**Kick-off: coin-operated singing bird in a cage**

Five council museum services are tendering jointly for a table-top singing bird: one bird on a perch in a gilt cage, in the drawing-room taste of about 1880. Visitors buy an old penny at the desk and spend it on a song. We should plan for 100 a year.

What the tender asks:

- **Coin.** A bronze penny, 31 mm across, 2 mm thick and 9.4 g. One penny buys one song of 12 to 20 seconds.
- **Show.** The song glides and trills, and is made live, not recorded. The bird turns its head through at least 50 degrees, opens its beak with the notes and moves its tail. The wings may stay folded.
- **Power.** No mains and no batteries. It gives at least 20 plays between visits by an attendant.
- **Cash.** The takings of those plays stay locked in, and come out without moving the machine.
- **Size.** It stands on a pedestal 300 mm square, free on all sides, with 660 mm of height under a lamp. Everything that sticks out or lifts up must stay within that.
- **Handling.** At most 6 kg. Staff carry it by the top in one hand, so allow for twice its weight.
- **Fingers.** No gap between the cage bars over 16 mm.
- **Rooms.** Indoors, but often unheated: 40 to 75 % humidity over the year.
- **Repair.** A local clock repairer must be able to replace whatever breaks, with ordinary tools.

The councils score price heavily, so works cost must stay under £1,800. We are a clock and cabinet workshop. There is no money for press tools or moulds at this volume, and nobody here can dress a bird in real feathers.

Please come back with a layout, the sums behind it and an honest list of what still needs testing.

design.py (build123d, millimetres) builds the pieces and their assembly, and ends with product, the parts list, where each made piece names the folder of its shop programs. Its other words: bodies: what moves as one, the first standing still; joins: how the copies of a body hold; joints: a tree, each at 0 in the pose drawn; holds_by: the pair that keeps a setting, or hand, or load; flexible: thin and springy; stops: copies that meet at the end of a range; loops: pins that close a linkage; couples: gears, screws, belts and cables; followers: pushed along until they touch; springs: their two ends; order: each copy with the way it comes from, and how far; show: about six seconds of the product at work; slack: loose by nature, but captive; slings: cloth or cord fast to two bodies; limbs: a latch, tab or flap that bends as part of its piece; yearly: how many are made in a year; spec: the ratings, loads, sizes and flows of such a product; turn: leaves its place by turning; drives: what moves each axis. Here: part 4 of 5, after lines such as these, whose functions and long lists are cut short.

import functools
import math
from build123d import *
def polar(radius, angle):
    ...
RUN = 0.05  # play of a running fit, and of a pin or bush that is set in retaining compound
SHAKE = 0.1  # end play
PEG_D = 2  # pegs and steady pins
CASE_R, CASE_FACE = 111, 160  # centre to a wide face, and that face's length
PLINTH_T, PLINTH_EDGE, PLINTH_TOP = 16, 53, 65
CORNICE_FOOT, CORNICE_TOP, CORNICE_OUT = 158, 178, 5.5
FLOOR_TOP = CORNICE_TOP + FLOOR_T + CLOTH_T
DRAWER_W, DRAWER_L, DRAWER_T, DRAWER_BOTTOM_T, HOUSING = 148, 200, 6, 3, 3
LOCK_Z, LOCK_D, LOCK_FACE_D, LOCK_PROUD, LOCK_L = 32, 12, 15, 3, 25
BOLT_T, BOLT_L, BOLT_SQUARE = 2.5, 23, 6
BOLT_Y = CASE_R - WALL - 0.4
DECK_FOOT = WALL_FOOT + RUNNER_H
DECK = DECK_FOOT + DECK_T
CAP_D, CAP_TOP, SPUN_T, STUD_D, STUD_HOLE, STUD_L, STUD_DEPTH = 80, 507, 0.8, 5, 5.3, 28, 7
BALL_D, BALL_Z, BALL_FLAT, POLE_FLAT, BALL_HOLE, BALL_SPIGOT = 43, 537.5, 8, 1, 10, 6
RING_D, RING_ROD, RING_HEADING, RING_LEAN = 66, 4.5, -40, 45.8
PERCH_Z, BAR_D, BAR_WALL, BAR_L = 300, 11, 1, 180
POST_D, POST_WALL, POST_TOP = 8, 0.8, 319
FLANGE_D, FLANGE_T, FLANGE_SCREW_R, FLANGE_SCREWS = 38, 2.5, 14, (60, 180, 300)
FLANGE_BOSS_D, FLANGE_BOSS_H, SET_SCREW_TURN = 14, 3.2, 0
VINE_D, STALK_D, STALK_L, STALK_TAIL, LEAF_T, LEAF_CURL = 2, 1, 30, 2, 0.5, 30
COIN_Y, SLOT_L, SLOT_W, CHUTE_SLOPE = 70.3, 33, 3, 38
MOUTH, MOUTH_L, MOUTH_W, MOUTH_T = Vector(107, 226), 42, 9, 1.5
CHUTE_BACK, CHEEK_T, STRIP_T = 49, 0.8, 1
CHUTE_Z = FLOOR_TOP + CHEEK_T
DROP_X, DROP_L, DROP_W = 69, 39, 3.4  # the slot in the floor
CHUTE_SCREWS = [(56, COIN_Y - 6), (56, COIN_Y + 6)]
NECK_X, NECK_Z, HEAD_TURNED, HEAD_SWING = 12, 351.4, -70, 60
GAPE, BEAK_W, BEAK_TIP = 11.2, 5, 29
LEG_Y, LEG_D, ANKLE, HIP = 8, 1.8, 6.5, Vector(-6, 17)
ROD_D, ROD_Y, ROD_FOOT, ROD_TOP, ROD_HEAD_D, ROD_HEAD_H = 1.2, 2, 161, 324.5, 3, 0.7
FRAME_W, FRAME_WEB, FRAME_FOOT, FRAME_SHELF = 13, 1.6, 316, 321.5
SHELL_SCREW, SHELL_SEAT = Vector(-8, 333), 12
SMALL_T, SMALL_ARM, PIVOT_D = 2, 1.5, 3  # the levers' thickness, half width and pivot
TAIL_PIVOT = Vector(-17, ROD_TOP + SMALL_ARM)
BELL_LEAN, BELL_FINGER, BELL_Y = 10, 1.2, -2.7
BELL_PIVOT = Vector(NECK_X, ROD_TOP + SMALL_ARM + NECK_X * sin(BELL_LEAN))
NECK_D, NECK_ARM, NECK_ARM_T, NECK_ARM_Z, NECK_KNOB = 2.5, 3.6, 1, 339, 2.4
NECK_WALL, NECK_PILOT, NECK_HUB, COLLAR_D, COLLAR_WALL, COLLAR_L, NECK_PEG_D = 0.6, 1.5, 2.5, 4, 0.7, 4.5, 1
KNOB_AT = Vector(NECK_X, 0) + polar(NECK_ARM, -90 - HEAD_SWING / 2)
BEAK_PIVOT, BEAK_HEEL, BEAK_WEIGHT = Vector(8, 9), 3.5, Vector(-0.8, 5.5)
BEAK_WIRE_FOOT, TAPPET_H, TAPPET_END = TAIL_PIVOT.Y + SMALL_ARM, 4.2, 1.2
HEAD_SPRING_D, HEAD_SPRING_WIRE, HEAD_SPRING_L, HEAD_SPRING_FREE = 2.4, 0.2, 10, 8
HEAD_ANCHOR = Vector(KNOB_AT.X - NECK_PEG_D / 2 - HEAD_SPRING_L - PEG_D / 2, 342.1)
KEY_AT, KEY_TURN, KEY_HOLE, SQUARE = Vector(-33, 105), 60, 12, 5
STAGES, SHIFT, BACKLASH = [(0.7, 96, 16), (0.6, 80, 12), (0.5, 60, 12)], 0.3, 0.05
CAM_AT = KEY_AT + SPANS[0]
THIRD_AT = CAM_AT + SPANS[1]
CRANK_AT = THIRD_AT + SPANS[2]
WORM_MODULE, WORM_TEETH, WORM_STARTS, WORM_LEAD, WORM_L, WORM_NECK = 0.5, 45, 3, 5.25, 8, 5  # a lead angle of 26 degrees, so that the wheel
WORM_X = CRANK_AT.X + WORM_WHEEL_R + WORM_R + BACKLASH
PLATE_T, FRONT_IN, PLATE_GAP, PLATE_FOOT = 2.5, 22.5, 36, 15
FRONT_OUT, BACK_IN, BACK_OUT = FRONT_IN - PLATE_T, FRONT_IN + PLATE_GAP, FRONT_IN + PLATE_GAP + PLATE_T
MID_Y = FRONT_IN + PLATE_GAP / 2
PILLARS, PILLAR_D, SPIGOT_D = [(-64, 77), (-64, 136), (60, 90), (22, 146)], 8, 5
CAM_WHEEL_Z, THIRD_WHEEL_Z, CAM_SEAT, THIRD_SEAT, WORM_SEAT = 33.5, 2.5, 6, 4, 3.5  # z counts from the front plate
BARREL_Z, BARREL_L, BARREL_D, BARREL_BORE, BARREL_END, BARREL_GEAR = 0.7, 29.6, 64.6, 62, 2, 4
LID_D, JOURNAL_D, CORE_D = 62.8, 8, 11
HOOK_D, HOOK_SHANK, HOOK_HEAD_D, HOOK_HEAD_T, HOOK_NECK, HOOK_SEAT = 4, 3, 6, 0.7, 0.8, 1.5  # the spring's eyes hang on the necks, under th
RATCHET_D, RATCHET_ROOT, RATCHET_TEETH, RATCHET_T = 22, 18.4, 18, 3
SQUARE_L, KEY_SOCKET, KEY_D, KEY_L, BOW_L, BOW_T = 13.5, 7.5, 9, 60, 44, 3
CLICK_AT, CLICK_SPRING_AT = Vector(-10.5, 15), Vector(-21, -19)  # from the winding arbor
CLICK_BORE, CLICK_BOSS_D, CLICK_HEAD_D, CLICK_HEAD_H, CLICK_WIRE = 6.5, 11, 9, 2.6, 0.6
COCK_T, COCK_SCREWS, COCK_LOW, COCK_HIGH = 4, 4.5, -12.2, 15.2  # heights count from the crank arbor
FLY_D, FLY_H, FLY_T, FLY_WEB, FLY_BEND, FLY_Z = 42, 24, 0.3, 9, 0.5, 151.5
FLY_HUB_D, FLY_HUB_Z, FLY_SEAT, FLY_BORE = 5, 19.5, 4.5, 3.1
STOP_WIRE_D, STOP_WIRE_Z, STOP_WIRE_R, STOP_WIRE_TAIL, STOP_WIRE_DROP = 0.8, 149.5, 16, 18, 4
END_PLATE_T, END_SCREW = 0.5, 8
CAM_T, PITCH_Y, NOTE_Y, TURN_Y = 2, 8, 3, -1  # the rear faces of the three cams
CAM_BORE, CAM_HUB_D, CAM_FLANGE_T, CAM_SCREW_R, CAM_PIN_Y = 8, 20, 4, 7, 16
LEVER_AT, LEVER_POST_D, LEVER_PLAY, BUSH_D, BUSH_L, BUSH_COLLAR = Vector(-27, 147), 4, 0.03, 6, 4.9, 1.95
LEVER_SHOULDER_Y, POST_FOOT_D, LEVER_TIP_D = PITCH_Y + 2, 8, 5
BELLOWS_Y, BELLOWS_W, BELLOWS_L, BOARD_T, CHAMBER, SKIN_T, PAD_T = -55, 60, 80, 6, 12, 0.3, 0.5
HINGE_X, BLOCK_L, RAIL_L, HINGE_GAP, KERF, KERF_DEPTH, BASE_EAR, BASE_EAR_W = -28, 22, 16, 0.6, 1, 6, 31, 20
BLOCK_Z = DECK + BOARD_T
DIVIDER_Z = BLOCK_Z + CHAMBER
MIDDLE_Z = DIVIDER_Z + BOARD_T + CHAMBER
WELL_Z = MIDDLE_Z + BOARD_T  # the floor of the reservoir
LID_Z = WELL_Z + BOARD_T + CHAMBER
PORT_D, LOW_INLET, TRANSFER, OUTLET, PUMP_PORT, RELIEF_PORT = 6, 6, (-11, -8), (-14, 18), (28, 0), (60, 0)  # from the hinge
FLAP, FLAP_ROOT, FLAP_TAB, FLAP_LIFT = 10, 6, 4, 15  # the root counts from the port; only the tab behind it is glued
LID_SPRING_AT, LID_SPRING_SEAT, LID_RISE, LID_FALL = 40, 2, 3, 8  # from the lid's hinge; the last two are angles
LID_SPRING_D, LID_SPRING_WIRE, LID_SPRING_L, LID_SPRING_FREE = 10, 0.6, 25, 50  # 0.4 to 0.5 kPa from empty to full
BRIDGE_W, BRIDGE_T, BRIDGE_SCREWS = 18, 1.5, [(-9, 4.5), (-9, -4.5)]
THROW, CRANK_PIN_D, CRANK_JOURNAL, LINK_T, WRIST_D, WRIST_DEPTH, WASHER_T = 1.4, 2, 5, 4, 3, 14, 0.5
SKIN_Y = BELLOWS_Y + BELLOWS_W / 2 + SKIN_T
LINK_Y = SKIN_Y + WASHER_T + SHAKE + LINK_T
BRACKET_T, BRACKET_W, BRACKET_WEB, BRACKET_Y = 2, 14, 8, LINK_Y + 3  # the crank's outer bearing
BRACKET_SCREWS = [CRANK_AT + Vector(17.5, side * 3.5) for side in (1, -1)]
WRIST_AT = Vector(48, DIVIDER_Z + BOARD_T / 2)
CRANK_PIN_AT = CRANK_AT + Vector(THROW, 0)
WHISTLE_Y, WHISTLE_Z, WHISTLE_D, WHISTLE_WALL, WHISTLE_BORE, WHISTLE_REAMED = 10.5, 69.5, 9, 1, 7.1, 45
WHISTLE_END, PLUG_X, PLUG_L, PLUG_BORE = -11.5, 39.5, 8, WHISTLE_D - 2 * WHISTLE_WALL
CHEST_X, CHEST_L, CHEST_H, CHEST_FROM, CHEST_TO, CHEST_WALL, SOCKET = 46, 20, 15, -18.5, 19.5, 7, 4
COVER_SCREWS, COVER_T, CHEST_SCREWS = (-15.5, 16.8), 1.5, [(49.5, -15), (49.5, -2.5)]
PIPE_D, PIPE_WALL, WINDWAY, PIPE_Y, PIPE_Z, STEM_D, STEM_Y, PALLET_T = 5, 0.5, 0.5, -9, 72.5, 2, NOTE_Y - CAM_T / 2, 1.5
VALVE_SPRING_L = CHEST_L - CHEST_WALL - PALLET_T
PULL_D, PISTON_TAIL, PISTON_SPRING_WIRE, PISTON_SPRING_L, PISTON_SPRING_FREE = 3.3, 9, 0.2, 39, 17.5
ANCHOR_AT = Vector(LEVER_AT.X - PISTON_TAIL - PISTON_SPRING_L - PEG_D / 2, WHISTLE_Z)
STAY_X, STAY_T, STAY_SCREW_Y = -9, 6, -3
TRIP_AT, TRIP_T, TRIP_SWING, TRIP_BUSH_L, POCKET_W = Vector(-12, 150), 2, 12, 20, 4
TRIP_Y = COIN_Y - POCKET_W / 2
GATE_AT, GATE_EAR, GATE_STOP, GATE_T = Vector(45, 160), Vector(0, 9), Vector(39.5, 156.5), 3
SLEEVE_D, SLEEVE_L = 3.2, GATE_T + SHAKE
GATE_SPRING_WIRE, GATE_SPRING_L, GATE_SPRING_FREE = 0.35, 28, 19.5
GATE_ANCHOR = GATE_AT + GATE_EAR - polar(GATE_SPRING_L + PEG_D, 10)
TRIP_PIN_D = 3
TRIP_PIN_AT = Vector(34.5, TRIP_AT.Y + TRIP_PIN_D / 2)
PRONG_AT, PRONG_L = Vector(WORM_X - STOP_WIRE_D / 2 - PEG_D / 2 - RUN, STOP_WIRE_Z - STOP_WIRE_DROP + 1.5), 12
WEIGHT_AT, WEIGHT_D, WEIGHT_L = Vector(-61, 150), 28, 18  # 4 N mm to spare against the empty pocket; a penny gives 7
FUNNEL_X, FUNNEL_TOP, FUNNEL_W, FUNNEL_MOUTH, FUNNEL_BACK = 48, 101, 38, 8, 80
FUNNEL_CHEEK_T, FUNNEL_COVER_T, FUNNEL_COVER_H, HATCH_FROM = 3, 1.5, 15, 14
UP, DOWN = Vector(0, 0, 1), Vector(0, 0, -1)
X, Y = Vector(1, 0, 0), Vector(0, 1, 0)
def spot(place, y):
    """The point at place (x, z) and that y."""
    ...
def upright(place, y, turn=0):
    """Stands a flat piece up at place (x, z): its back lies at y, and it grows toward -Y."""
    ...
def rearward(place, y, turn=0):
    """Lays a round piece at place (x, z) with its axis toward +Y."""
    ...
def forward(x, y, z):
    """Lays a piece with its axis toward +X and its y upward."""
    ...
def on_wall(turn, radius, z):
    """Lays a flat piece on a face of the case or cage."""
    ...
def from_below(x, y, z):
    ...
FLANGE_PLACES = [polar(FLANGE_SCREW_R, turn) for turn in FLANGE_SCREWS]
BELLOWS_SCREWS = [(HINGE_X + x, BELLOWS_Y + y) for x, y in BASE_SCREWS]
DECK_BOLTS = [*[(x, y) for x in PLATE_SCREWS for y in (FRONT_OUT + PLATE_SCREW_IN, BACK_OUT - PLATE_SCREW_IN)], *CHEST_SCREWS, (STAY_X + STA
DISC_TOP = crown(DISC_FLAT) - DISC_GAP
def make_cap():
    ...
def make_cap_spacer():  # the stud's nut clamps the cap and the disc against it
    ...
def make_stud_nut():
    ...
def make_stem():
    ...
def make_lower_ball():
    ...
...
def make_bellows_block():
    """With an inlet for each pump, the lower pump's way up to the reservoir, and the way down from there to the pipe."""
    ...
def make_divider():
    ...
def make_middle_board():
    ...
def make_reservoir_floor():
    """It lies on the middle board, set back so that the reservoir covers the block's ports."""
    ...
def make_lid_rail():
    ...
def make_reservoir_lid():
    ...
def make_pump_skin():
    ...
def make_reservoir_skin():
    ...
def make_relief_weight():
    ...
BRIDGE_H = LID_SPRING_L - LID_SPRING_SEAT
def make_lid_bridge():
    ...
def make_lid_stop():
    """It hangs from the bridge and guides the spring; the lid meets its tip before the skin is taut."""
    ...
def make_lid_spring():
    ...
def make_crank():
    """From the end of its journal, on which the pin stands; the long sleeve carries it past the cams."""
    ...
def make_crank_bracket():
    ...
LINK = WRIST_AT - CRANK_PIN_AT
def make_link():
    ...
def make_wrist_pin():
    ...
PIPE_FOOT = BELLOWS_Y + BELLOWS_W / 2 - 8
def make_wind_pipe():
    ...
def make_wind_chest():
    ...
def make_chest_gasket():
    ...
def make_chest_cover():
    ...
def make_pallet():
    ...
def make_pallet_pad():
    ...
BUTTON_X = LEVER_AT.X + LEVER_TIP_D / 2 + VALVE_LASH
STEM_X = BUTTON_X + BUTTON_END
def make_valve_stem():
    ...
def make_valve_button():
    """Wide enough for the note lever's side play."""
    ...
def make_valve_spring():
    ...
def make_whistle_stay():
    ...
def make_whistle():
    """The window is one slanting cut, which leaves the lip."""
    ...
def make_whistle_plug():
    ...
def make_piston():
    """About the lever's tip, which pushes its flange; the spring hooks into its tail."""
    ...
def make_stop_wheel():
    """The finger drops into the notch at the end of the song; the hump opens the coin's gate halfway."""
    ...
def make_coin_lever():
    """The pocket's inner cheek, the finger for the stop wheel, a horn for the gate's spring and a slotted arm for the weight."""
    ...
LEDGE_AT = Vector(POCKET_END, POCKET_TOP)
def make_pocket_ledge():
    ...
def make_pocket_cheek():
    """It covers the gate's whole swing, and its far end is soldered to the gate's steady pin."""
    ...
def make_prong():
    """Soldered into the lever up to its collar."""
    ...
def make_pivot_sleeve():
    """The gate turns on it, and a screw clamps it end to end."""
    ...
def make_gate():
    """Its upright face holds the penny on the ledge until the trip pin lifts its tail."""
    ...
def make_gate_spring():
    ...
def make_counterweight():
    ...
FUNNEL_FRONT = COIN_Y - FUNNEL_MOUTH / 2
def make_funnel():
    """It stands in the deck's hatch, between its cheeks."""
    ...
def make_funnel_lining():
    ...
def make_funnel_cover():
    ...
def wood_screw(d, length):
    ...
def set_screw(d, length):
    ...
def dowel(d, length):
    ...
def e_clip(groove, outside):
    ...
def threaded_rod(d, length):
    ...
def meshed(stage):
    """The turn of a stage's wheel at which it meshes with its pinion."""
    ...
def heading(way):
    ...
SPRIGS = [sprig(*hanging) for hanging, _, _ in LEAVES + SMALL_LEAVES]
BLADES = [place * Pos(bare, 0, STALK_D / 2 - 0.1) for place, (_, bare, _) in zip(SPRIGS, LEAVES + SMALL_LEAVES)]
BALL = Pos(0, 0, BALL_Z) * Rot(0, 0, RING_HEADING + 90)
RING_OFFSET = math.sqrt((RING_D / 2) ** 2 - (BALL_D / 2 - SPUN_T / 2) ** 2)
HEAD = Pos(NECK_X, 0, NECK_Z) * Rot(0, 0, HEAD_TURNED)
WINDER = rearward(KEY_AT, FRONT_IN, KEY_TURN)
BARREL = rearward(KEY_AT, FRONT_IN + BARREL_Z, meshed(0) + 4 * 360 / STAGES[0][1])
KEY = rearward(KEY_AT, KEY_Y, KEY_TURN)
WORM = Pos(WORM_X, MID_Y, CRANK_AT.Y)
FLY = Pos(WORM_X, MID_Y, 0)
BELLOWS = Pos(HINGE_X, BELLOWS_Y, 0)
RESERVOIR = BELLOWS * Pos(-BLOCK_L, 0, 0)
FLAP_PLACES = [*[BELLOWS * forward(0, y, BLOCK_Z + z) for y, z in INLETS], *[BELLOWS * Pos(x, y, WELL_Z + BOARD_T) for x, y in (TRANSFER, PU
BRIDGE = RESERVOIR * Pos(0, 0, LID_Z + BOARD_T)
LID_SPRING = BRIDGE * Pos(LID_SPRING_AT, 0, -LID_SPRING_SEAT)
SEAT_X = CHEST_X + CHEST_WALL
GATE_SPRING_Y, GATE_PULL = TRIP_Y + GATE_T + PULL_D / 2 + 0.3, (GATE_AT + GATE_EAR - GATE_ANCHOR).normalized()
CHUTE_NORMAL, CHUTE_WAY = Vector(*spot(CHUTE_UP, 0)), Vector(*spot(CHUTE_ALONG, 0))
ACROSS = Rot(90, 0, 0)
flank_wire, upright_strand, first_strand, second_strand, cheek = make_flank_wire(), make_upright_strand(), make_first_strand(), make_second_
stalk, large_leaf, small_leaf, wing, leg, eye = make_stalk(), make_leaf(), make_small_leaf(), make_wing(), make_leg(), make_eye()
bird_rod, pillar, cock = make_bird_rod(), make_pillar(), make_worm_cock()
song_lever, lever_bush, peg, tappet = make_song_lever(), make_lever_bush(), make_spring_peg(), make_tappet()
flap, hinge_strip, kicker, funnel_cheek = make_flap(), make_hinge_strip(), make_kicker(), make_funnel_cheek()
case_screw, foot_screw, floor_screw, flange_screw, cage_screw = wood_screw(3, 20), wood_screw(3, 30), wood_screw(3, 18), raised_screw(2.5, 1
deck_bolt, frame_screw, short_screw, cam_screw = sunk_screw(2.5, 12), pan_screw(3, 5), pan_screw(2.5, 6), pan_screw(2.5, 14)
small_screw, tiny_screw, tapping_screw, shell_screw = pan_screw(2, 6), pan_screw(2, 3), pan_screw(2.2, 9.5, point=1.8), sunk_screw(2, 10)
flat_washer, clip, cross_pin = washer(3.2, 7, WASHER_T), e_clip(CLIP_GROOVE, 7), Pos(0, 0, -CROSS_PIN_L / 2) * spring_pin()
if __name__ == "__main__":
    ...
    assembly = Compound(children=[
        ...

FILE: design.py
        Pos(0, 0, DISC_TOP) * make_cap_spacer(),  # Cap spacer-1
        from_below(0, 0, CAP_TOP - SPUN_T) * make_cap(),  # Cap-1
        Pos(0, 0, CAP_TOP) * make_stem(),  # Stem-1
        from_below(0, 0, CAP_TOP + STUD_DEPTH - STUD_L) * threaded_rod(STUD_D, STUD_L),  # Stud-1
        from_below(0, 0, DISC_TOP - SPUN_T) * make_stud_nut(),  # Stud nut-1
        BALL * make_lower_ball(),  # Lower ball-1
        BALL * Rot(180, 0, 0) * make_upper_ball(),  # Upper ball-1
        BALL * Rot(0, 90 - RING_LEAN, 0) * Pos(RING_OFFSET, 0, 0) * make_ring(),  # Ring-1

        Pos(DROP_X, COIN_Y, FLOOR_TOP) * make_chute_foot(),  # Chute foot-1
        *[upright(MOUTH, y) * cheek for y in (COIN_Y - SLOT_W / 2, COIN_Y + SLOT_W / 2 + CHEEK_T)],  # Chute cheek
        upright(MOUTH, COIN_Y + SLOT_W / 2) * make_chute_roof(),  # Chute roof-1
        Plane(spot(MOUTH + CHUTE_LIP, COIN_Y + SLOT_W / 2), x_dir=CHUTE_WAY, z_dir=CHUTE_NORMAL).location * make_chute_ramp(),  # Chute ramp-1
        Plane(spot(MOUTH, COIN_Y), x_dir=CHUTE_NORMAL, z_dir=-CHUTE_WAY).location * make_coin_mouth(),  # Coin mouth-1
        *[Pos(x, y, CHUTE_Z) * tapping_screw for x, y in CHUTE_SCREWS],  # Tapping screw

        Pos(0, 0, FLOOR_TOP) * make_perch_flange(),  # Perch flange-1
        *[Pos(place.X, place.Y, FLOOR_TOP + FLANGE_T) * flange_screw for place in FLANGE_PLACES],  # Flange screw
        Plane(SET_SCREW_AT + UP * FLOOR_TOP, z_dir=polar(1, SET_SCREW_TURN)).offset(3).location * set_screw(2, 3),  # Set screw-1
        Pos(0, 0, CORNICE_TOP) * make_perch_post(),  # Perch post-1
        Pos(0, 0, PERCH_Z) * make_perch_bar(),  # Perch bar-1
        Pos(0, 0, CORNICE_TOP) * make_rod_guide(),  # Rod guide-1
        Pos(0, 0, PERCH_Z) * make_vine(),  # Vine-1
        Pos(0, 0, PERCH_Z) * make_vine_branch(),  # Vine branch-1
        *[place * Pos(-STALK_TAIL, 0, 0) * Rot(0, 90, 0) * stalk for place in SPRIGS],  # Stalk
        *[place * large_leaf for place in BLADES[:len(LEAVES)]],  # Leaf
        *[place * small_leaf for place in BLADES[len(LEAVES):]],  # Small leaf
        sprig(*DARK_SPRAY[0]) * spray(*DARK_SPRAY),  # Dark berries-1
        sprig(*AMBER_SPRAY[0]) * spray(*AMBER_SPRAY),  # Amber berries-1
        sprig(*RED_SPRAY[0]) * spray(*RED_SPRAY),  # Red berries-1
        sprig(*WHITE_SPRAY[0]) * spray(*WHITE_SPRAY),  # White berries-1

        Location() * make_left_shell(),  # Left shell-1
        Location() * make_right_shell(),  # Right shell-1
        rearward(SHELL_SCREW, SHELL_SEAT) * shell_screw,  # Shell screw-1
        upright(SHELL_SCREW, -SHELL_SEAT) * shell_screw,  # Shell screw-2
        *[wing_plane(side).location * Pos(0, 0, -0.2) * wing for side in (1, -1)],  # Wing
        *[Pos(0, side * LEG_Y, PERCH_Z) * leg for side in (1, -1)],  # Leg
        Pos(*spot(TAIL_PIVOT, 0)) * make_tail(),  # Tail-1
        HEAD * make_head(),  # Head-1
        HEAD * make_upper_beak(),  # Upper beak-1
        HEAD * make_lower_beak(),  # Lower beak-1
        HEAD * rearward(BEAK_PIVOT, -8) * dowel(1, 16),  # Beak pin-1
        HEAD * rearward(BEAK_WEIGHT, -BEAK_W / 2) * dowel(PEG_D, BEAK_W),  # Beak weight-1
        *[HEAD * eye_plane(side).location * eye for side in (1, -1)],  # Eye
        on_wall(0, -FRAME_W / 2, POST_TOP) * make_bird_frame(),  # Bird frame-1
        upright(TAIL_PIVOT, SMALL_T) * make_tail_lever(),  # Tail lever-1
        upright(BELL_PIVOT, BELL_Y, BELL_LEAN) * make_bell_crank(),  # Bell crank-1
        upright(TAIL_PIVOT, 0) * make_tail_arbor(),  # Tail arbor-1
        rearward(BELL_PIVOT, BELL_BOSS_H - FRAME_W / 2) * make_pivot_pin(),  # Pivot pin-1
        Pos(NECK_X, 0, NECK_ARM_Z - NECK_PILOT) * make_neck_post(),  # Neck post-1
        Pos(NECK_X, 0, NECK_ARM_Z) * Rot(0, 0, -90 - HEAD_SWING / 2) * make_neck_arm(),  # Neck arm-1
        Pos(KNOB_AT.X, KNOB_AT.Y, NECK_ARM_Z) * make_neck_peg(),  # Neck peg-1
        Pos(NECK_X, 0, NECK_ARM_Z + NECK_ARM_T) * make_neck_collar(),  # Neck collar-1
        Pos(NECK_X, 0, BEAK_WIRE_FOOT) * tappet,  # Tappet-1
        Pos(NECK_X, 0, BEAK_WIRE_FOOT + TAPPET_END) * make_beak_wire(),  # Beak wire-1
        *[from_below(0, side * ROD_Y, ROD_TOP) * bird_rod for side in (1, -1)],  # Bird rod
        *[Pos(0, side * ROD_Y, ROD_FOOT) * tappet for side in (1, -1)],  # Tappet
        Pos(NECK_X, 0, BEAK_WIRE_FOOT + TAPPET_H) * make_beak_spring(),  # Beak spring-1
        forward(HEAD_ANCHOR.X + PEG_D / 2, KNOB_AT.Y, HEAD_ANCHOR.Y) * make_head_spring(),  # Head spring-1
        rearward(HEAD_ANCHOR, -FRAME_W / 2) * peg,  # Spring peg-1

        upright((0, DECK), FRONT_IN) * make_front_plate(),  # Front plate-1
        upright((0, DECK), BACK_OUT) * make_back_plate(),  # Back plate-1
        *[rearward(place, FRONT_IN) * pillar for place in PILLARS],  # Pillar
        *[rearward(place, BACK_OUT) * flat_washer for place in PILLARS],  # Washer
        *[rearward(place, BACK_OUT + 0.5) * frame_screw for place in PILLARS],  # Frame screw
        *[upright(place, FRONT_OUT) * flat_washer for place in PILLARS],  # Washer
        *[upright(place, FRONT_OUT - 0.5) * frame_screw for place in PILLARS],  # Frame screw
        *[from_below(x, y, DECK_FOOT) * deck_bolt for x, y in DECK_BOLTS],  # Deck bolt
        BARREL * make_barrel(),  # Barrel-1
        BARREL * Pos(0, 0, BARREL_L - BARREL_END) * make_barrel_lid(),  # Barrel lid-1
        BARREL * Pos(0, 0, HOOK_Z) * make_mainspring(),  # Mainspring-1
        BARREL * Pos(0, BARREL_HOOK_R, HOOK_Z) * ACROSS * make_barrel_hook(),  # Barrel hook-1
        WINDER * make_winding_arbor(),  # Winding arbor-1
        WINDER * Pos(0, HOOK_SEAT - CORE_D / 2, BARREL_Z + HOOK_Z) * ACROSS * make_arbor_hook(),  # Arbor hook-1
        upright(KEY_AT, FRONT_IN + SQUARE_Z + RATCHET_T, KEY_TURN) * make_ratchet(),  # Ratchet-1
        WINDER * Pos(0, 0, RATCHET_PIN_Z) * ACROSS * cross_pin,  # Cross pin-1
        upright(KEY_AT + CLICK_AT, BACK_OUT + RUN + RATCHET_T) * make_click(),  # Click-1
        upright(KEY_AT + CLICK_SPRING_AT, BACK_OUT + CLICK_WIRE / 2) * make_click_spring(),  # Click spring-1
        rearward(KEY_AT + CLICK_SPRING_AT, BACK_OUT + CLICK_WIRE) * tiny_screw,  # Tiny screw-1
        rearward(KEY_AT + CLICK_AT, BACK_OUT) * make_click_stud(),  # Click stud-1
        upright(KEY_AT + CLICK_AT, BACK_IN) * flat_washer,  # Washer-10
        upright(KEY_AT + CLICK_AT, BACK_IN - WASHER_T) * frame_screw,  # Frame screw-9
        rearward(GATE_AT, TRIP_Y) * make_pivot_sleeve(),  # Pivot sleeve-1
        rearward(GATE_AT, TRIP_Y + SLEEVE_L) * small_screw,  # Small screw-1
        KEY * make_key_pipe(),  # Key pipe-1
        KEY * Pos(0, BOW_T / 2, KEY_L - BOW_SLOT) * ACROSS * make_key_bow(),  # Key bow-1
        rearward(CAM_AT, FRONT_IN) * make_cam_arbor(),  # Cam arbor-1
        upright(CAM_AT, FRONT_IN + CAM_WHEEL_Z, meshed(1)) * make_cam_wheel(),  # Cam wheel-1
        rearward(THIRD_AT, FRONT_IN) * make_third_arbor(),  # Third arbor-1
        rearward(THIRD_AT, FRONT_IN + THIRD_WHEEL_Z, meshed(2)) * make_third_wheel(),  # Third wheel-1
        rearward(CRANK_AT, FRONT_IN) * make_crank_arbor(),  # Crank arbor-1
        rearward(CRANK_AT, FRONT_IN + WORM_WHEEL_Z) * make_worm_wheel(),  # Worm wheel-1
        WORM * Rot(0, 0, 180) * make_worm(),  # Worm-1
        *[WORM * Pos(0, 0, height) * cock for height in (COCK_LOW, COCK_HIGH)],  # Worm cock
        *[upright(place, FRONT_OUT) * small_screw for place in COCK_PLACES],  # Small screw
        WORM * Pos(0, 0, COCK_LOW - END_PLATE_T) * make_end_plate(),  # End plate-1
        WORM * from_below(0, -END_SCREW, COCK_LOW - END_PLATE_T) * tiny_screw,  # Tiny screw-2
        WORM * Pos(0, 0, FLY_HUB_Z) * make_fly_hub(),  # Fly hub-1
        FLY * Pos(0, 0, STOP_WIRE_Z) * make_stop_wire(),  # Stop wire-1
        FLY * Pos(0, 0, FLY_Z) * make_fly(),  # Fly-1
        FLY * Pos(0, 0, FLY_Z + FLY_T) * make_fly_spring(),  # Fly spring-1
        FLY * Pos(0, 0, FLY_CLIP_Z) * Rot(0, 0, 90) * e_clip(FLY_CLIP_GROOVE, 6),  # Fly clip-1
        upright(CAM_AT, HUB_Y) * make_cam_hub(),  # Cam hub-1
        Pos(*spot(CAM_AT, CAM_PIN_Y)) * cross_pin,  # Cross pin-2
        upright(CAM_AT, PITCH_Y) * make_pitch_cam(),  # Pitch cam-1
        upright(CAM_AT, PITCH_Y - CAM_T) * make_thick_spacer(),  # Thick spacer-1
        upright(CAM_AT, NOTE_Y) * make_note_cam(),  # Note cam-1
        upright(CAM_AT, NOTE_Y - CAM_T) * make_thin_spacer(),  # Thin spacer-1
        upright(CAM_AT, TURN_Y) * make_head_cam(),  # Head cam-1
        *[upright(CAM_AT + Vector(*place), TURN_Y - CAM_T) * cam_screw for place in CAM_SCREWS],  # Cam screw
        upright(LEVER_AT, FRONT_OUT) * make_lever_post(),  # Lever post-1
        rearward(LEVER_AT, FRONT_IN) * short_screw,  # Short screw-1
        *[upright(LEVER_AT, y) * song_lever for y in (PITCH_Y, NOTE_Y)],  # Song lever
        upright(LEVER_AT, TURN_Y) * make_head_lever(),  # Head lever-1
        *[upright(LEVER_AT, y) * lever_bush for y in (PITCH_Y, NOTE_Y)],  # Lever bush
        rearward(LEVER_AT, TURN_Y - CAM_T) * lever_bush,  # Lever bush-3
        upright(LEVER_AT, LEVER_SHOULDER_Y - LEVER_ROOM) * clip,  # Clip-1
        upright(ANCHOR_AT, FRONT_OUT) * make_spring_anchor(),  # Spring anchor-1
        forward(ANCHOR_AT.X + PEG_D / 2, WHISTLE_Y, WHISTLE_Z) * make_piston_spring(),  # Piston spring-1

        BELLOWS * Pos(0, 0, DECK) * make_bellows_base(),  # Bellows base-1
        BELLOWS * Pos(0, 0, BLOCK_Z) * make_bellows_block(),  # Bellows block-1
        BELLOWS * Pos(0, 0, DIVIDER_Z) * make_divider(),  # Divider-1
        BELLOWS * Pos(0, 0, MIDDLE_Z) * make_middle_board(),  # Middle board-1
        BELLOWS * Pos(0, 0, WELL_Z) * make_reservoir_floor(),  # Reservoir floor-1
        RESERVOIR * Pos(0, 0, LID_Z - CHAMBER) * make_lid_rail(),  # Lid rail-1
        RESERVOIR * Pos(0, 0, LID_Z) * make_reservoir_lid(),  # Reservoir lid-1
        BELLOWS * Pos(0, 0, DIVIDER_Z + (BOARD_T - KERF) / 2) * hinge_strip,  # Hinge strip-1
        RESERVOIR * Pos(0, 0, LID_Z + (BOARD_T - KERF) / 2) * hinge_strip,  # Hinge strip-2
        BELLOWS * Pos(0, 0, DECK) * make_pump_skin(),  # Pump skin-1
        RESERVOIR * Pos(0, 0, WELL_Z) * make_reservoir_skin(),  # Reservoir skin-1
        *[place * flap for place in FLAP_PLACES],  # Flap
        FLAP_PLACES[-1] * Pos(0, 0, SKIN_T) * make_relief_weight(),  # Relief weight-1
        LID_SPRING * make_lid_spring(),  # Lid spring-1
        BRIDGE * make_lid_bridge(),  # Lid bridge-1

        BRIDGE * from_below(LID_SPRING_AT, 0, BRIDGE_H) * make_lid_stop(),  # Lid stop-1
        *[BRIDGE * Pos(x, y, BRIDGE_T) * tapping_screw for x, y in BRIDGE_SCREWS],  # Tapping screw
        from_below(*BELLOWS_SCREWS[0], DECK_FOOT) * wood_screw(3, 25),  # Block screw-1
        Pos(*BELLOWS_SCREWS[1], BLOCK_Z) * wood_screw(3, 12),  # Bellows screw-1
        rearward(CRANK_AT, LINK_Y + SHAKE) * make_crank(),  # Crank-1
        Pos(*spot(CRANK_AT, FRONT_IN + CRANK_PIN_Z)) * cross_pin,  # Cross pin-3
        Pos(*spot(CRANK_AT, 0)) * make_crank_bracket(),  # Crank bracket-1
        *[upright(place, FRONT_OUT - BRACKET_T) * short_screw for place in BRACKET_SCREWS],  # Short screw
        upright(CRANK_PIN_AT, LINK_Y, heading(LINK)) * make_link(),  # Link-1
        rearward(WRIST_AT, SKIN_Y) * flat_washer,  # Washer-11
        rearward(WRIST_AT, LINK_Y + SHAKE) * make_wrist_pin(),  # Wrist pin-1
        Pos(HINGE_X + OUTLET[0], PIPE_FOOT, PIPE_Z) * make_wind_pipe(),  # Wind pipe-1
        forward(CHEST_X, 0, DECK) * make_wind_chest(),  # Wind chest-1
        forward(CHEST_X + CHEST_L, 0, DECK) * make_chest_gasket(),  # Chest gasket-1
        forward(CHEST_X + CHEST_L + PAD_T, 0, DECK) * make_chest_cover(),  # Chest cover-1
        *[forward(CHEST_X + CHEST_L + PAD_T + COVER_T, y, WHISTLE_Z) * small_screw for y in COVER_SCREWS],  # Small screw
        forward(SEAT_X, STEM_Y, WHISTLE_Z) * make_pallet_pad(),  # Pallet pad-1
        forward(SEAT_X + PAD_T, STEM_Y, WHISTLE_Z) * make_pallet(),  # Pallet-1
        forward(STEM_X, STEM_Y, WHISTLE_Z) * make_valve_stem(),  # Valve stem-1
        forward(BUTTON_X, STEM_Y, WHISTLE_Z) * make_valve_button(),  # Valve button-1
        forward(SEAT_X + PAD_T + PALLET_T, STEM_Y, WHISTLE_Z) * make_valve_spring(),  # Valve spring-1
        forward(STAY_X, 0, DECK) * make_whistle_stay(),  # Whistle stay-1
        forward(WHISTLE_END, WHISTLE_Y, WHISTLE_Z) * make_whistle(),  # Whistle-1
        forward(PLUG_X, WHISTLE_Y, WHISTLE_Z) * make_whistle_plug(),  # Whistle plug-1
        forward(LEVER_AT.X, WHISTLE_Y, WHISTLE_Z) * make_piston(),  # Piston-1

        upright(CAM_AT, FRONT_IN + STOP_END) * make_stop_wheel(),  # Stop wheel-1
        Pos(*spot(CAM_AT, FRONT_IN + STOP_PIN_Z)) * cross_pin,  # Cross pin-4
        rearward(TRIP_AT, BACK_OUT) * make_trip_post(),  # Trip post-1
        upright(TRIP_AT, BACK_IN) * short_screw,  # Short screw-4
        rearward(TRIP_PIN_AT, BACK_IN) * dowel(TRIP_PIN_D, 14),  # Trip pin-1
        upright(TRIP_AT, TRIP_Y) * make_coin_lever(),  # Coin lever-1
        rearward(TRIP_AT, TRIP_Y - TRIP_T) * make_coin_bush(),  # Coin bush-1
        rearward(TRIP_AT, BACK_OUT + TRIP_SHOULDER + TRIP_ROOM) * clip,  # Clip-2
        upright(LEDGE_AT, TRIP_Y + POCKET_W) * make_pocket_ledge(),  # Pocket ledge-1
        upright(LEDGE_AT, TRIP_Y + POCKET_W + CHEEK_T) * make_pocket_cheek(),  # Pocket cheek-1
        upright(GATE_AT, TRIP_Y + RUN + GATE_T) * make_gate(),  # Gate-1
        rearward(GATE_STOP, TRIP_Y - TRIP_T) * dowel(PEG_D, 8),  # Steady pin-1
        upright(PRONG_AT, TRIP_Y - TRIP_T) * make_prong(),  # Prong-1
        rearward(GATE_ANCHOR, TRIP_Y - TRIP_T) * peg,  # Spring peg-2
        rearward(GATE_AT + GATE_EAR, TRIP_Y + SHAKE) * peg,  # Spring peg-3
        Plane(spot(GATE_ANCHOR + GATE_PULL * (PEG_D / 2), GATE_SPRING_Y), z_dir=spot(GATE_PULL, 0)).location * make_gate_spring(),  # Gate spring-1
        rearward(WEIGHT_AT, TRIP_Y) * make_counterweight(),  # Counterweight-1
        upright(WEIGHT_AT, TRIP_Y - TRIP_T) * short_screw,  # Short screw-5
        forward(FUNNEL_X - FUNNEL_W / 2, 0, 0) * make_funnel(),  # Funnel-1
        forward(FUNNEL_X - FUNNEL_W / 2, 0, 0) * make_funnel_lining(),  # Funnel lining-1
        *[forward(FUNNEL_X + x, 0, 0) * funnel_cheek for x in (-FUNNEL_W / 2 - FUNNEL_CHEEK_T, FUNNEL_W / 2)],  # Funnel cheek
        upright((FUNNEL_X, FUNNEL_TOP), FUNNEL_FRONT) * make_funnel_cover(),  # Funnel cover-1
    ])


# The product

def made(material, finish, *names, **words):
    return {name: {"folder": name.lower().replace(" ", "_"), "material": material, "finish": finish, **words} for name in names}


def each(name, last, first=1):
    return [f"{name}-{k}" for k in range(first, last + 1)]


def ones(*names):
    return [f"{name}-1" for name in names]


def joined(how, host, *others):
    return [[other, host, how] for other in others]


def put(copies, way, travel, **words):
    return {"put": [copies] if isinstance(copies, str) else copies, "from": list(way), "travel": travel, **words}


def singly(copies, way, travel):
    return [put(copy, way, travel) for copy in copies]


def inward(copies, turns, travel):
    """Each copy comes in toward its own face of the case or cage."""
    return [put(copy, polar(1, 90 + turn), travel) for copy, turn in zip(copies, turns)]


def foliage(copies):
    return [put(copy, Vector(*way).normalized(), 100) for copy, (_, _, way) in zip(copies, LEAVES + SMALL_LEAVES)][::-1]


def first(copy):
    return {"put": [copy]}


def group(name, *steps):
    return {"group": name, "steps": list(steps)}


def mitres(sides, corners):
    """The eight joints of a ring of four sides and four corners."""
    return [[corner, sides[(k + step) % 4]] for k, corner in enumerate(corners) for step in (0, 1)]


def hinge(name, on, moves, place, y, way=1, **words):
    return {"name": name, "type": "hinge", "on": on, "moves": moves, "at": spot(place, y), "axis": [0, way, 0], **words}


def slide(name, moves, at, axis, travel, on="frame", **words):
    return {"name": name, "type": "slide", "on": on, "moves": moves, "at": list(at), "axis": list(axis), "range": travel, **words}


def flap_limb(k, **words):
    """The free end of a flap, which lifts off its port."""
    root = FLAP_PLACES[k] * Pos(FLAP_ROOT, 0, SKIN_T / 2)
    return {"name": FLAPS[k], "of": f"Flap-{k + 1}", "box": [[-FLAP, -FLAP, -1], [FLAP_ROOT, FLAP, 1]], "at": list(root.position), "axis": list(root.y_axis.direction), "range": [0, FLAP_LIFT], **words}


def wind(k, *open_flaps):
    """The air's way from a pump's inlet to the whistle's windway."""
    return {"of": "air", "bar": 0.005, "in": list((FLAP_PLACES[k] * Pos(0, 0, 2 - BLOCK_L)).position), "out": [PLUG_X + 1, WHISTLE_Y, WHISTLE_Z + (PLUG_BORE - WINDWAY) / 2],
            "open": {**dict.fromkeys(open_flaps, FLAP_LIFT), "valve": 3}, "shut": {**dict.fromkeys(open_flaps, FLAP_LIFT), "valve": 0}, "bore": 0.4}


POLISHED, GILT, PLUMAGE, DARK_FEATHER, BRONZED, GREEN = "mahogany", "brass", "#1489bd paint", "#33271f paint", "#54432f paint", "#2f5a1e paint"
PANELS, PLINTHS = ["Key panel-1", *each("Side panel", 2), "Plaque panel-1"], ["Drawer rail-1", *each("Plinth", 3)]
SIDE_WIRES = [[f"{name}-{2 * k + j}" for name in ("Middle wire", "Second wire", "Third wire", "Outer wire") for j in (1, 2)] for k in range(4)]
UPRIGHT_STRANDS = [each("Upright strand", 4 * k + 4, 4 * k + 1) for k in range(4)]
DOME_STRANDS = [[f"{name}-{2 * k + j}" for name in ("First strand", "Second strand") for j in (1, 2)] for k in range(4)]
CORNER_WIRES = [[f"Corner wire-{k + 1}", *each("Flank wire", 2 * k + 2, 2 * k + 1)] for k in range(4)]
PLAIN_WIRES = sum(SIDE_WIRES + CORNER_WIRES, [])
VINE_COPIES, LEAF_COPIES = ones("Vine", "Vine branch"), each("Leaf", len(LEAVES)) + each("Small leaf", len(SMALL_LEAVES))
STALKS, BERRIES = each("Stalk", len(SPRIGS)), ones("Dark berries", "Amber berries", "Red berries", "White berries")
FLAPS = ["lower inlet", "upper inlet", "lower delivery", "upper delivery", "relief"]
HEAD_ACROSS = polar(1, HEAD_TURNED + 90)
RATIOS = [wheel_teeth / leaves for _, wheel_teeth, leaves in STAGES]

product = {
    "name": "Coin-operated singing bird in a cage",
    "yearly": 100,
    "pieces": {
        **made("plywood", POLISHED, "Side panel", "Plaque panel", "Key panel", "Corner panel"),  # veneered in mahogany on both faces
        **made("mahogany", POLISHED, "Plinth", "Corner plinth", "Drawer rail", "Cornice", "Corner cornice", "Drawer front"),
        **made("mahogany", "#3a1c0e paint", "Foot"),
        **made("plywood", "plywood", "Floor board", "Bottom board", "Deck", "Drawer bottom", "Bellows base", "Middle board", "Divider", "Reservoir floor", "Reservoir lid", "Funnel cheek", "Funnel cover",
               "Runner", "Drawer side", "Drawer back"),
        **made("beech", "beech", "Kicker", "Funnel"),
        **made("maple", "maple", "Bellows block", "Lid rail"),
        **made("felt", "#34463a felt", "Floor cloth"),
        **made("fabric", "#6fa827 fabric", "Leaf"),
        **made("fabric", "#86b535 fabric", "Small leaf"),
        **made("leather", "#e6d9bd leather", "Pump skin", "Reservoir skin", "Hinge strip", "Flap", "Chest gasket", "Pallet pad"),
        **made("acetate", "#e8d38a plastic", "Plaque"),
        **made("brass CC754S", GILT, "Scroll mount", "Rosette"),
        **made("brass C260", GILT, "Middle wire", "Second wire", "Third wire", "Outer wire", "Corner wire", "Flank wire", "Cap", "Lower ball", "Upper ball", "Ring", "Coin mouth", "Hoop", "Dome hoop"),
        **made("brass C260", GILT, "Upright strand", "First strand", "Second strand", flexible=True),
        **made("brass C360", GILT, "Lower band", "Lower corner band", "Upper band", "Upper corner band", "Stem"),
        **made("brass C260", BRONZED, "Under disc", "Perch post", "Perch bar"),
        **made("brass C360", "#4a5240 paint", "Perch flange"),
        **made("brass C260", GREEN, "Vine", "Vine branch", "Stalk"),
        **made("steel DC01", "#1e1e20 paint", "Chute foot", "Chute cheek", "Chute roof", "Chute ramp"),
        **made("resin", PLUMAGE, "Left shell", "Right shell", "Head"),
        **made("resin", DARK_FEATHER, "Wing", "Tail"),
        **made("resin", "#1c1a1a paint", "Upper beak", "Lower beak"),
        **made("resin", "#a88a5a paint", "Leg"),
        **made("brass C260", "brass", "Front plate", "Back plate", "Tail lever", "Bell crank", "Neck post", "Neck arm", "Neck collar", "Worm cock", "Thick spacer", "Thin spacer", "Link", "Wind pipe",
               "Chest cover", "Pallet", "Whistle", "Coin lever", "Pocket ledge", "Pocket cheek", "Gate", "Lock bolt", "Beak wire", "Valve stem", "Cap spacer", "Fly", "Lid bridge", "Crank bracket", "Funnel lining"),
        **made("brass C360", "brass", "Rod guide", "Bird frame", "Pillar", "Barrel", "Barrel lid", "Cam wheel", "Third wheel", "Worm wheel", "Fly hub", "Cam hub", "Pitch cam", "Note cam", "Head cam",
               "Lever bush", "Coin bush", "Relief weight", "Lid stop", "Valve button", "Prong", "Wind chest", "Whistle stay", "Whistle plug", "Piston", "Stop wheel", "Counterweight", "Tappet", "Neck peg"),
        **made("steel C45", "steel", "Worm", "Ratchet"),
        **made("alloy steel 42CrMo4", "steel", "Winding arbor"),
        **made("case-hardening steel 16MnCr5", "steel", "Cam arbor", "Third arbor", "Crank arbor"),
        **made("mild steel S235", "steel", "Click", "Song lever", "Head lever", "Stud nut"),
        **made("free-cutting steel 11SMnPb30", "steel", "Pivot pin", "Pivot sleeve", "Click stud", "Arbor hook", "Crank", "Lever post", "Trip post", "Spring anchor", "Spring peg", "Wrist pin", "Tail arbor"),
        **made("mild steel S235", "steel", "Barrel hook", set=True),
        **made("alloy steel 42CrMo4", "blackened steel", "Key pipe"),
        **made("mild steel S235", "blackened steel", "Key bow"),
        **made("cold-heading steel C10C", "steel", "Bird rod"),
        **made("spring steel", "steel", "End plate", "Stop wire", "Head spring", "Beak spring", "Piston spring", "Gate spring", "Valve spring", "Fly spring", "Lid spring"),
        **made("spring steel", "steel", "Click spring", flexible=True),
        "Mainspring": {"bought": "clock mainspring 25 x 0.55 x 2700, hole end, 2.05 N m", "material": "spring steel", "finish": "blackened steel", "grams": 291, "flexible": True},
        "Cross pin": {"bought": "slotted spring pin ISO 8752, 1.5 x 8", "material": "spring steel", "finish": "blackened steel", "grams": 0.07},
        "Lock body": {"bought": "cam lock 12 x 25, double-D body, quarter turn", "material": "brass C360", "finish": "#8a6a40 paint", "grams": 14,
                      "threads": [{"male": True, "d": LOCK_D, "pitch": 1, "from": [0, 0, -LOCK_L], "to": [0, 0, -10]}]},
        "Lock plug": {"bought": "cam lock 12 x 25, double-D body, quarter turn", "material": "brass C360", "finish": "#4d4536 paint", "grams": 14,
                      "threads": [{"male": False, "d": 3, "pitch": 0.5, "from": [0, 0, BOLT_Y - BOLT_T - CASE_R - PLINTH_T], "to": [0, 0, BOLT_Y - BOLT_T - CASE_R - PLINTH_T + 8]}]},
        "Lock nut": {"bought": "panel nut M12x1, 14 across flats", "material": "brass C360", "finish": "brass", "grams": 1.5, "threads": [{"male": False, "d": LOCK_D, "pitch": 1, "from": [0, 0, 0], "to": [0, 0, 3]}]},
        "Eye": {"bought": "glass bird's eye 3.4 mm", "material": "glass", "finish": "#080808 plastic", "grams": 0.05},
        "Dark berries": {"bought": "milliner's spray of 6 glass currants on wire", "material": "glass", "finish": "#6e0a1a plastic", "grams": 7},
        "Amber berries": {"bought": "milliner's spray of 6 amber glass berries on wire", "material": "glass", "finish": "#d2700c plastic", "grams": 7},
        "Red berries": {"bought": "milliner's spray of 7 small glass currants on wire", "material": "glass", "finish": "#b80f26 plastic", "grams": 4},
        "White berries": {"bought": "milliner's spray of 2 frosted glass berries on wire", "material": "glass", "finish": "#e8e2dc plastic", "grams": 2},
        "Pin": {"bought": "brass escutcheon nail 1.2 x 10", "material": "brass C260", "finish": "#6b5a38 paint", "grams": 0.15},
        "Stud": {"bought": "ROD M5x28", "material": "brass C360", "finish": "brass"},
        "Cage screw": {"bought": "WOOD 2x12", "finish": "#4a3c22 paint"},
        "Flange screw": {"bought": "raised-head slotted wood screw DIN 95, 2.5 x 10", "material": "brass C260", "finish": "#4a4636 paint", "grams": 0.4,
                         "threads": [{"male": True, "d": 2.5, "pitch": -1.1, "from": [0, 0, -1.3], "to": [0, 0, -10]}]},
        "Tapping screw": {"bought": "TAPPING 2.2x9.5", "finish": "blackened steel"},
        **{name: {"bought": size} for name, size in {
            "Floor screw": "WOOD 3x18", "Foot screw": "WOOD 3x30", "Bottom screw": "WOOD 3x20", "Runner screw": "WOOD 3x20", "Deck screw": "WOOD 3x20", "Block screw": "WOOD 3x25",
            "Bellows screw": "WOOD 3x12", "Deck bolt": "ISO10642 M2.5x12", "Frame screw": "ISO7045 M3x5", "Lock screw": "ISO7045 M3x5", "Short screw": "ISO7045 M2.5x6", "Cam screw": "ISO7045 M2.5x14",
            "Set screw": "ISO4026 M2x3", "Small screw": "ISO7045 M2x6", "Tiny screw": "ISO7045 M2x3", "Shell screw": "ISO10642 M2x10", "Washer": "ISO7089 M3", "Clip": "DIN6799 3.2",
            "Fly clip": "DIN6799 2.3", "Steady pin": "ISO2338 2x8", "Trip pin": "ISO2338 3x14", "Beak pin": "ISO2338 1x16", "Beak weight": "ISO2338 2x5"}.items()},
    },
    "bodies": {
        "frame": ones("Bottom board"),
        "winder": ones("Winding arbor", "Arbor hook", "Ratchet", "Cross pin"),
        "key": ones("Key pipe", "Key bow"),
        "click": ones("Click"),
        "barrel": ones("Barrel", "Barrel lid", "Barrel hook"),
        "cams": [*ones("Cam arbor", "Cam wheel", "Cam hub", "Pitch cam", "Note cam", "Head cam", "Thick spacer", "Thin spacer", "Stop wheel"), *each("Cam screw", 2), "Cross pin-2", "Cross pin-4"],
        "third": ones("Third arbor", "Third wheel"),
        "crank": [*ones("Crank arbor", "Worm wheel", "Crank"), "Cross pin-3"],
        "fly": ones("Worm", "Fly hub", "Stop wire", "Fly clip"),
        "vanes": ones("Fly"),
        "link": ones("Link"),
        "divider": [*ones("Divider", "Wrist pin"), "Washer-11"],
        "lid": [*ones("Reservoir lid", "Relief weight"), "Flap-5"],
        "pitch lever": ones("Song lever", "Lever bush"),
        "note lever": ["Song lever-2", "Lever bush-2"],
        "head lever": ["Head lever-1", "Lever bush-3"],
        "piston": ones("Piston"),
        "valve": ones("Valve stem", "Valve button", "Pallet", "Pallet pad"),
        "tail rod": ["Bird rod-1", "Tappet-2"],
        "head rod": ["Bird rod-2", "Tappet-3"],
        "tail": ones("Tail lever", "Tail", "Tail arbor"),
        "beak wire": ones("Beak wire", "Tappet"),
        "bell crank": ones("Bell crank"),
        "head": [*ones("Head", "Upper beak", "Beak pin", "Neck post", "Neck arm", "Neck peg", "Neck collar"), *each("Eye", 2)],
        "beak": ones("Lower beak", "Beak weight"),
        "coin lever": [*ones("Coin lever", "Pocket ledge", "Pocket cheek", "Prong", "Steady pin", "Counterweight", "Pivot sleeve", "Small screw", "Coin bush"), "Spring peg-2", "Short screw-5"],
        "gate": ["Gate-1", "Spring peg-3"],
        "drawer": [*ones("Drawer front", "Drawer back", "Drawer bottom", "Lock body", "Lock nut"), *each("Drawer side", 2)],
        "bolt": ones("Lock plug", "Lock bolt", "Washer", "Lock screw"),
        "ring": ones("Ring"),
    },
    "joins": [
        # Hide glue holds the woodwork
        *[[*pair, "glue"] for pair in mitres(PANELS, each("Corner panel", 4)) + mitres(each("Cornice", 4), each("Corner cornice", 4))],
        *[[*pair, "glue"] for pair in zip(PLINTHS + each("Cornice", 4), PANELS * 2)],
        *[[*pair, "glue"] for pair in zip(each("Corner plinth", 4) + each("Corner cornice", 4), each("Corner panel", 4) * 2)],
        ["Floor cloth-1", "Floor board-1", "glue"],
        *[join for side in each("Drawer side", 2) for join in joined("glue", side, *ones("Drawer front", "Drawer back", "Drawer bottom"))],
        *joined("glue", "Deck-1", *each("Kicker", 2), *each("Funnel cheek", 2)),
        *[join for cheek_copy in each("Funnel cheek", 2) for join in joined("glue", cheek_copy, "Funnel-1", "Funnel cover-1")],
        ["Funnel lining-1", "Funnel-1", "glue"],
        # Cage, chute and perch are soft soldered bare, and gilded or painted whole
        *[[*pair, "solder"] for level_name in ("Lower", "Upper") for pair in mitres(each(f"{level_name} band", 4), each(f"{level_name} corner band", 4))],
        *[[wire, f"{level_name} band-{k + 1}", "solder"] for level_name in ("Lower", "Upper") for k in range(4) for wire in SIDE_WIRES[k] + UPRIGHT_STRANDS[k]],
        *[[strand, f"Upper band-{k + 1}", "solder"] for k in range(4) for strand in DOME_STRANDS[k]],
        *[[wire, f"{level_name} corner band-{k + 1}", "solder"] for level_name in ("Lower", "Upper") for k in range(4) for wire in CORNER_WIRES[k]],
        *joined("solder", "Under disc-1", *PLAIN_WIRES),
        *[join for brace in [*each("Hoop", 2), "Dome hoop-1"] for join in joined("solder", brace, *PLAIN_WIRES)],
        *joined("solder", "Lower ball-1", "Stem-1", "Upper ball-1"),
        *[join for cheek_copy in each("Chute cheek", 2) for join in joined("solder", cheek_copy, *ones("Chute roof", "Chute ramp", "Chute foot", "Coin mouth"))],
        *joined("solder", "Perch post-1", *ones("Perch bar", "Rod guide", "Vine branch")),
        ["Vine-1", "Perch bar-1", "solder"],
        *[[stalk_copy, VINE_COPIES[row[0][0]], "solder"] for stalk_copy, row in zip(STALKS, LEAVES + SMALL_LEAVES)],
        *[[*pair, "glue"] for pair in zip(LEAF_COPIES, STALKS)],
        *[[berries, VINE_COPIES[row[0][0]], "tie"] for berries, row in zip(BERRIES, (DARK_SPRAY, AMBER_SPRAY, RED_SPRAY, WHITE_SPRAY))],
        # The bird is put together with epoxy and retaining compound, as resin bears no soldering near it; the wings have hide glue, and lift off the shells' screws when warmed
        *joined("glue", "Bird frame-1", *ones("Perch post", "Pivot pin", "Spring peg")),
        ["Neck post-1", "Neck collar-1", "glue"],
        *joined("glue", "Left shell-1", "Wing-1", "Leg-1"),
        *joined("glue", "Right shell-1", "Wing-2", "Leg-2"),
        *joined("glue", "Head-1", *ones("Neck post", "Upper beak", "Beak pin"), *each("Eye", 2)),
        *joined("glue", "Tail lever-1", *ones("Tail", "Tail arbor")),
        ["Beak weight-1", "Lower beak-1", "glue"],
        *joined("solder", "Neck arm-1", *ones("Neck peg", "Neck collar")),
        *[[*pair, "solder"] for pair in zip(each("Tappet", 3), ["Beak wire-1", *each("Bird rod", 2)])],
        # Movement: every machine screw has thread lock, and the plain pins, the bushes and the fly's hub are set in retaining compound
        *joined("press", "Cam arbor-1", "Cam wheel-1", "Cross pin-2", "Cross pin-4"),
        *joined("press", "Crank arbor-1", "Worm wheel-1", "Cross pin-3"),
        *[[*pair, "press"] for pair in [("Barrel lid-1", "Barrel-1"), ("Third wheel-1", "Third arbor-1"), ("Cross pin-1", "Winding arbor-1"), ("Arbor hook-1", "Winding arbor-1")]],
        ["Barrel hook-1", "Barrel-1", "stake"],
        *[[*pair, "glue"] for pair in [("Spring anchor-1", "Front plate-1"), ("Valve button-1", "Valve stem-1"), ("Fly hub-1", "Worm-1"), ("Trip pin-1", "Back plate-1"), ("Spring peg-3", "Gate-1"),
                                       *zip(each("Lever bush", 3), [*each("Song lever", 2), "Head lever-1"])]],
        *joined("glue", "Coin lever-1", "Coin bush-1", "Spring peg-2"),
        *joined("solder", "Coin lever-1", *ones("Pocket ledge", "Prong", "Steady pin")),
        *joined("solder", "Pocket cheek-1", *ones("Pocket ledge", "Steady pin")),
        *[[*pair, "solder"] for pair in [("Stop wire-1", "Fly hub-1"), ("Lid stop-1", "Lid bridge-1"), ("Key bow-1", "Key pipe-1"), ("Pallet-1", "Valve stem-1"), ("Whistle plug-1", "Whistle-1")]],  # the key with silver solder
        *joined("solder", "Wind chest-1", "Whistle-1", "Wind pipe-1"),
        # Bellows: each skin is glued all round its edges, and each flap by its tab; the wind pipe only slides into the block
        *joined("glue", "Bellows block-1", *ones("Bellows base", "Middle board", "Hinge strip"), *each("Flap", 2)),
        *joined("glue", "Reservoir floor-1", "Middle board-1", "Lid rail-1", *each("Flap", 4, 3)),
        *joined("glue", "Pump skin-1", *ones("Bellows base", "Bellows block", "Divider", "Middle board")),
        *joined("glue", "Reservoir skin-1", *ones("Reservoir floor", "Lid rail", "Reservoir lid")),
        *joined("glue", "Flap-5", "Reservoir lid-1", "Relief weight-1"),
        *joined("glue", "Divider-1", "Hinge strip-1", "Wrist pin-1"),
        *joined("glue", "Hinge strip-2", "Lid rail-1", "Reservoir lid-1"),
        ["Pallet pad-1", "Pallet-1", "glue"],
    ],
    "joints": [
        hinge("song", "frame", "cams", CAM_AT, MID_Y, after={"coin": TRIP_SWING}),  # it starts once the coin lever has dipped 2 degrees; only the hump needs the whole swing
        hinge("barrel", "frame", "barrel", KEY_AT, MID_Y),
        hinge("third", "frame", "third", THIRD_AT, MID_Y),
        hinge("crank", "frame", "crank", CRANK_AT, MID_Y),
        {"name": "fly", "type": "hinge", "on": "frame", "moves": "fly", "at": spot((WORM_X, CRANK_AT.Y), MID_Y), "axis": [0, 0, 1]},
        {"name": "slip", "type": "hinge", "on": "fly", "moves": "vanes", "at": [WORM_X, MID_Y, FLY_Z], "axis": [0, 0, 1], "holds_by": ["Fly-1", "Fly hub-1"]},
        hinge("wind", "frame", "winder", KEY_AT, MID_Y, way=-1, holds_by=["Click-1", "Ratchet-1"]),
        slide("key", "key", spot(KEY_AT, KEY_Y), Y, [0, 60], on="winder", comes_out=True),
        hinge("click", "frame", "click", KEY_AT + CLICK_AT, BACK_OUT + RATCHET_T / 2, range=[-1, 9]),
        hinge("pump", "frame", "divider", (HINGE_X + HINGE_GAP / 2, WRIST_AT.Y), BELLOWS_Y, range=[-1.3, 1.3], flexes="Hinge strip-1"),
        hinge("link", "divider", "link", WRIST_AT, LINK_Y - LINK_T / 2, range=[-5.5, 1]),
        hinge("reservoir", "frame", "lid", (HINGE_X - BLOCK_L + HINGE_GAP / 2, LID_Z + BOARD_T / 2), BELLOWS_Y, way=-1, range=[-LID_FALL, LID_RISE], flexes="Hinge strip-2", holds_by="load"),
        hinge("pitch", "frame", "pitch lever", LEVER_AT, PITCH_Y - CAM_T / 2, way=-1, range=[-9.5, 8.5]),
        hinge("note", "frame", "note lever", LEVER_AT, STEM_Y, way=-1, range=[-0.5, 5]),
        hinge("glance", "frame", "head lever", LEVER_AT, TURN_Y - CAM_T / 2, way=-1, range=[-0.5, 9.5]),
        slide("piston", "piston", (0, WHISTLE_Y, WHISTLE_Z), X, [-12.5, 11]),
        slide("valve", "valve", (CHEST_X, STEM_Y, WHISTLE_Z), X, [0, 5.5]),
        slide("tail rod", "tail rod", (0, ROD_Y, POST_TOP), UP, [-0.3, 2.4]),
        slide("head rod", "head rod", (0, -ROD_Y, POST_TOP), UP, [-0.3, 4.5]),
        hinge("tail", "frame", "tail", TAIL_PIVOT, -TAIL_BOSS_H / 2, way=-1, range=[-0.5, 8]),
        slide("beak wire", "beak wire", (NECK_X, 0, NECK_Z), UP, [-0.3, 4]),
        hinge("bell crank", "frame", "bell crank", BELL_PIVOT, BELL_Y - SMALL_T / 2, range=[-1, 2 * BELL_LEAN + 1]),
        {"name": "head", "type": "hinge", "on": "frame", "moves": "head", "at": [NECK_X, 0, NECK_Z], "axis": [0, 0, 1], "range": [-3, HEAD_SWING + 3]},
        {"name": "beak", "type": "hinge", "on": "head", "moves": "beak", "at": list((HEAD * Pos(*spot(BEAK_PIVOT, 0))).position), "axis": list(HEAD_ACROSS), "range": [-0.5, 34]},
        hinge("coin", "frame", "coin lever", TRIP_AT, TRIP_Y, range=[0, TRIP_SWING], holds_by="load"),  # the penny tips it, the stop wheel holds it and drives it on, and the weight brings it back
        hinge("gate", "coin lever", "gate", GATE_AT, TRIP_Y + GATE_T / 2, range=[0, 28]),
        slide("drawer", "drawer", (0, CASE_R, LOCK_Z), Y, [0, DRAWER_L - 10], comes_out=True, after={"lock": 90}),
        hinge("lock", "drawer", "bolt", (0, LOCK_Z), CASE_R, range=[0, 90], holds_by=["Lock body-1", "Lock plug-1"]),
        {"name": "ring", "type": "hinge", "on": "frame", "moves": "ring", "at": [0, 0, BALL_Z], "axis": list(polar(1, RING_HEADING)), "slack": True},
    ],
    "stops": [{"joint": "coin", "at": 0, "between": ["Coin lever-1", "Trip pin-1"]}, {"joint": "gate", "at": 0, "between": ["Gate-1", "Steady pin-1"]},
              {"joint": "valve", "at": 0, "between": ["Pallet pad-1", "Wind chest-1"]}, {"joint": "drawer", "at": 0, "between": ["Drawer front-1", "Bottom board-1"]},
              {"joint": "reservoir", "at": LID_RISE, "between": ["Reservoir lid-1", "Lid stop-1"]}],
    "limbs": [*[flap_limb(k) for k in range(4)], flap_limb(4, **{"with": ["Relief weight-1"]})],
    "loops": [{"between": ["link", "crank"], "at": spot(CRANK_PIN_AT, LINK_Y - LINK_T / 2), "axis": [0, 1, 0]}],
    # The mainspring gives 2.05 N m wound and 1.4 after 24 plays; the cams turn six times for one turn of the barrel, and a tenth is lost on the way
    "drives": [{"joint": "song", "by": ["Mainspring-1", "Barrel-1"], "rated": 0.21, "peak": 0.31, "speed": 24}],
    "couples": [
        {"follows": "barrel", "drive": "song", "ratio": -1 / RATIOS[0], "between": ["Barrel-1", "Cam arbor-1"]},
        {"follows": "third", "drive": "song", "ratio": -RATIOS[1], "between": ["Third arbor-1", "Cam wheel-1"]},
        {"follows": "crank", "drive": "third", "ratio": -RATIOS[2], "between": ["Crank arbor-1", "Third wheel-1"]},
        {"follows": "fly", "drive": "crank", "ratio": WORM_TEETH / WORM_STARTS, "between": ["Worm-1", "Worm wheel-1"], "starts": WORM_STARTS},
    ],
    "followers": [{"joint": joint, "between": [follower, driver], "toward": -1} for joint, follower, driver in [
        ("click", "Click-1", "Ratchet-1"), ("pitch", "Song lever-1", "Pitch cam-1"), ("note", "Song lever-2", "Note cam-1"), ("glance", "Head lever-1", "Head cam-1"),
        ("piston", "Piston-1", "Song lever-1"), ("valve", "Valve button-1", "Song lever-2"), ("tail rod", "Tappet-2", "Song lever-2"), ("head rod", "Tappet-3", "Head lever-1"),
        ("tail", "Tail lever-1", "Bird rod-1"), ("beak wire", "Tappet-1", "Tail lever-1"), ("beak", "Lower beak-1", "Beak wire-1"), ("bell crank", "Bell crank-1", "Bird rod-2"),
        ("head", "Neck arm-1", "Bell crank-1"), ("gate", "Gate-1", "Trip pin-1")]],
    "slings": [["Pump skin-1", "frame", "divider"], ["Reservoir skin-1", "frame", "lid"]],

    "springs": [
        {"copy": "Mainspring-1", "from": ["winder", list((WINDER * Pos(0, -CORE_D / 2, BARREL_Z + HOOK_Z)).position)], "to": ["barrel", list((BARREL * Pos(0, BARREL_BORE / 2, HOOK_Z)).position)]},
        {"copy": "Click spring-1", "from": ["frame", spot(KEY_AT + CLICK_SPRING_AT + Vector(1.4, 0.4), BACK_OUT + CLICK_WIRE / 2)], "to": ["click", spot(KEY_AT + CLICK_SPRING_AT + CLICK_TOUCH, BACK_OUT + CLICK_WIRE / 2)]},
        {"copy": "Lid spring-1", "from": ["lid", list(LID_SPRING.position)], "to": ["frame", list(LID_SPRING.position + UP * LID_SPRING_L)]},
        {"copy": "Fly spring-1", "from": ["vanes", [WORM_X, MID_Y, FLY_Z + FLY_T]], "to": ["fly", [WORM_X, MID_Y, FLY_CLIP_Z]]},
        {"copy": "Piston spring-1", "from": ["frame", [ANCHOR_AT.X + PEG_D / 2, WHISTLE_Y, WHISTLE_Z]], "to": ["piston", [LEVER_AT.X - PISTON_TAIL, WHISTLE_Y, WHISTLE_Z]]},
        {"copy": "Gate spring-1", "from": ["coin lever", spot(GATE_ANCHOR + GATE_PULL * (PEG_D / 2), GATE_SPRING_Y)], "to": ["gate", spot(GATE_ANCHOR + GATE_PULL * (PEG_D / 2 + GATE_SPRING_L), GATE_SPRING_Y)]},
        {"copy": "Valve spring-1", "from": ["valve", [SEAT_X + PAD_T + PALLET_T, STEM_Y, WHISTLE_Z]], "to": ["frame", [SEAT_X + PAD_T + PALLET_T + VALVE_SPRING_L, STEM_Y, WHISTLE_Z]]},
        {"copy": "Beak spring-1", "from": ["beak wire", [NECK_X, 0, BEAK_WIRE_FOOT + TAPPET_H]], "to": ["head", [NECK_X, 0, NECK_ARM_Z]]},
        {"copy": "Head spring-1", "from": ["frame", spot(HEAD_ANCHOR + X * (PEG_D / 2), KNOB_AT.Y)], "to": ["head", spot(HEAD_ANCHOR + X * (PEG_D / 2 + HEAD_SPRING_L), KNOB_AT.Y)]},
    ],
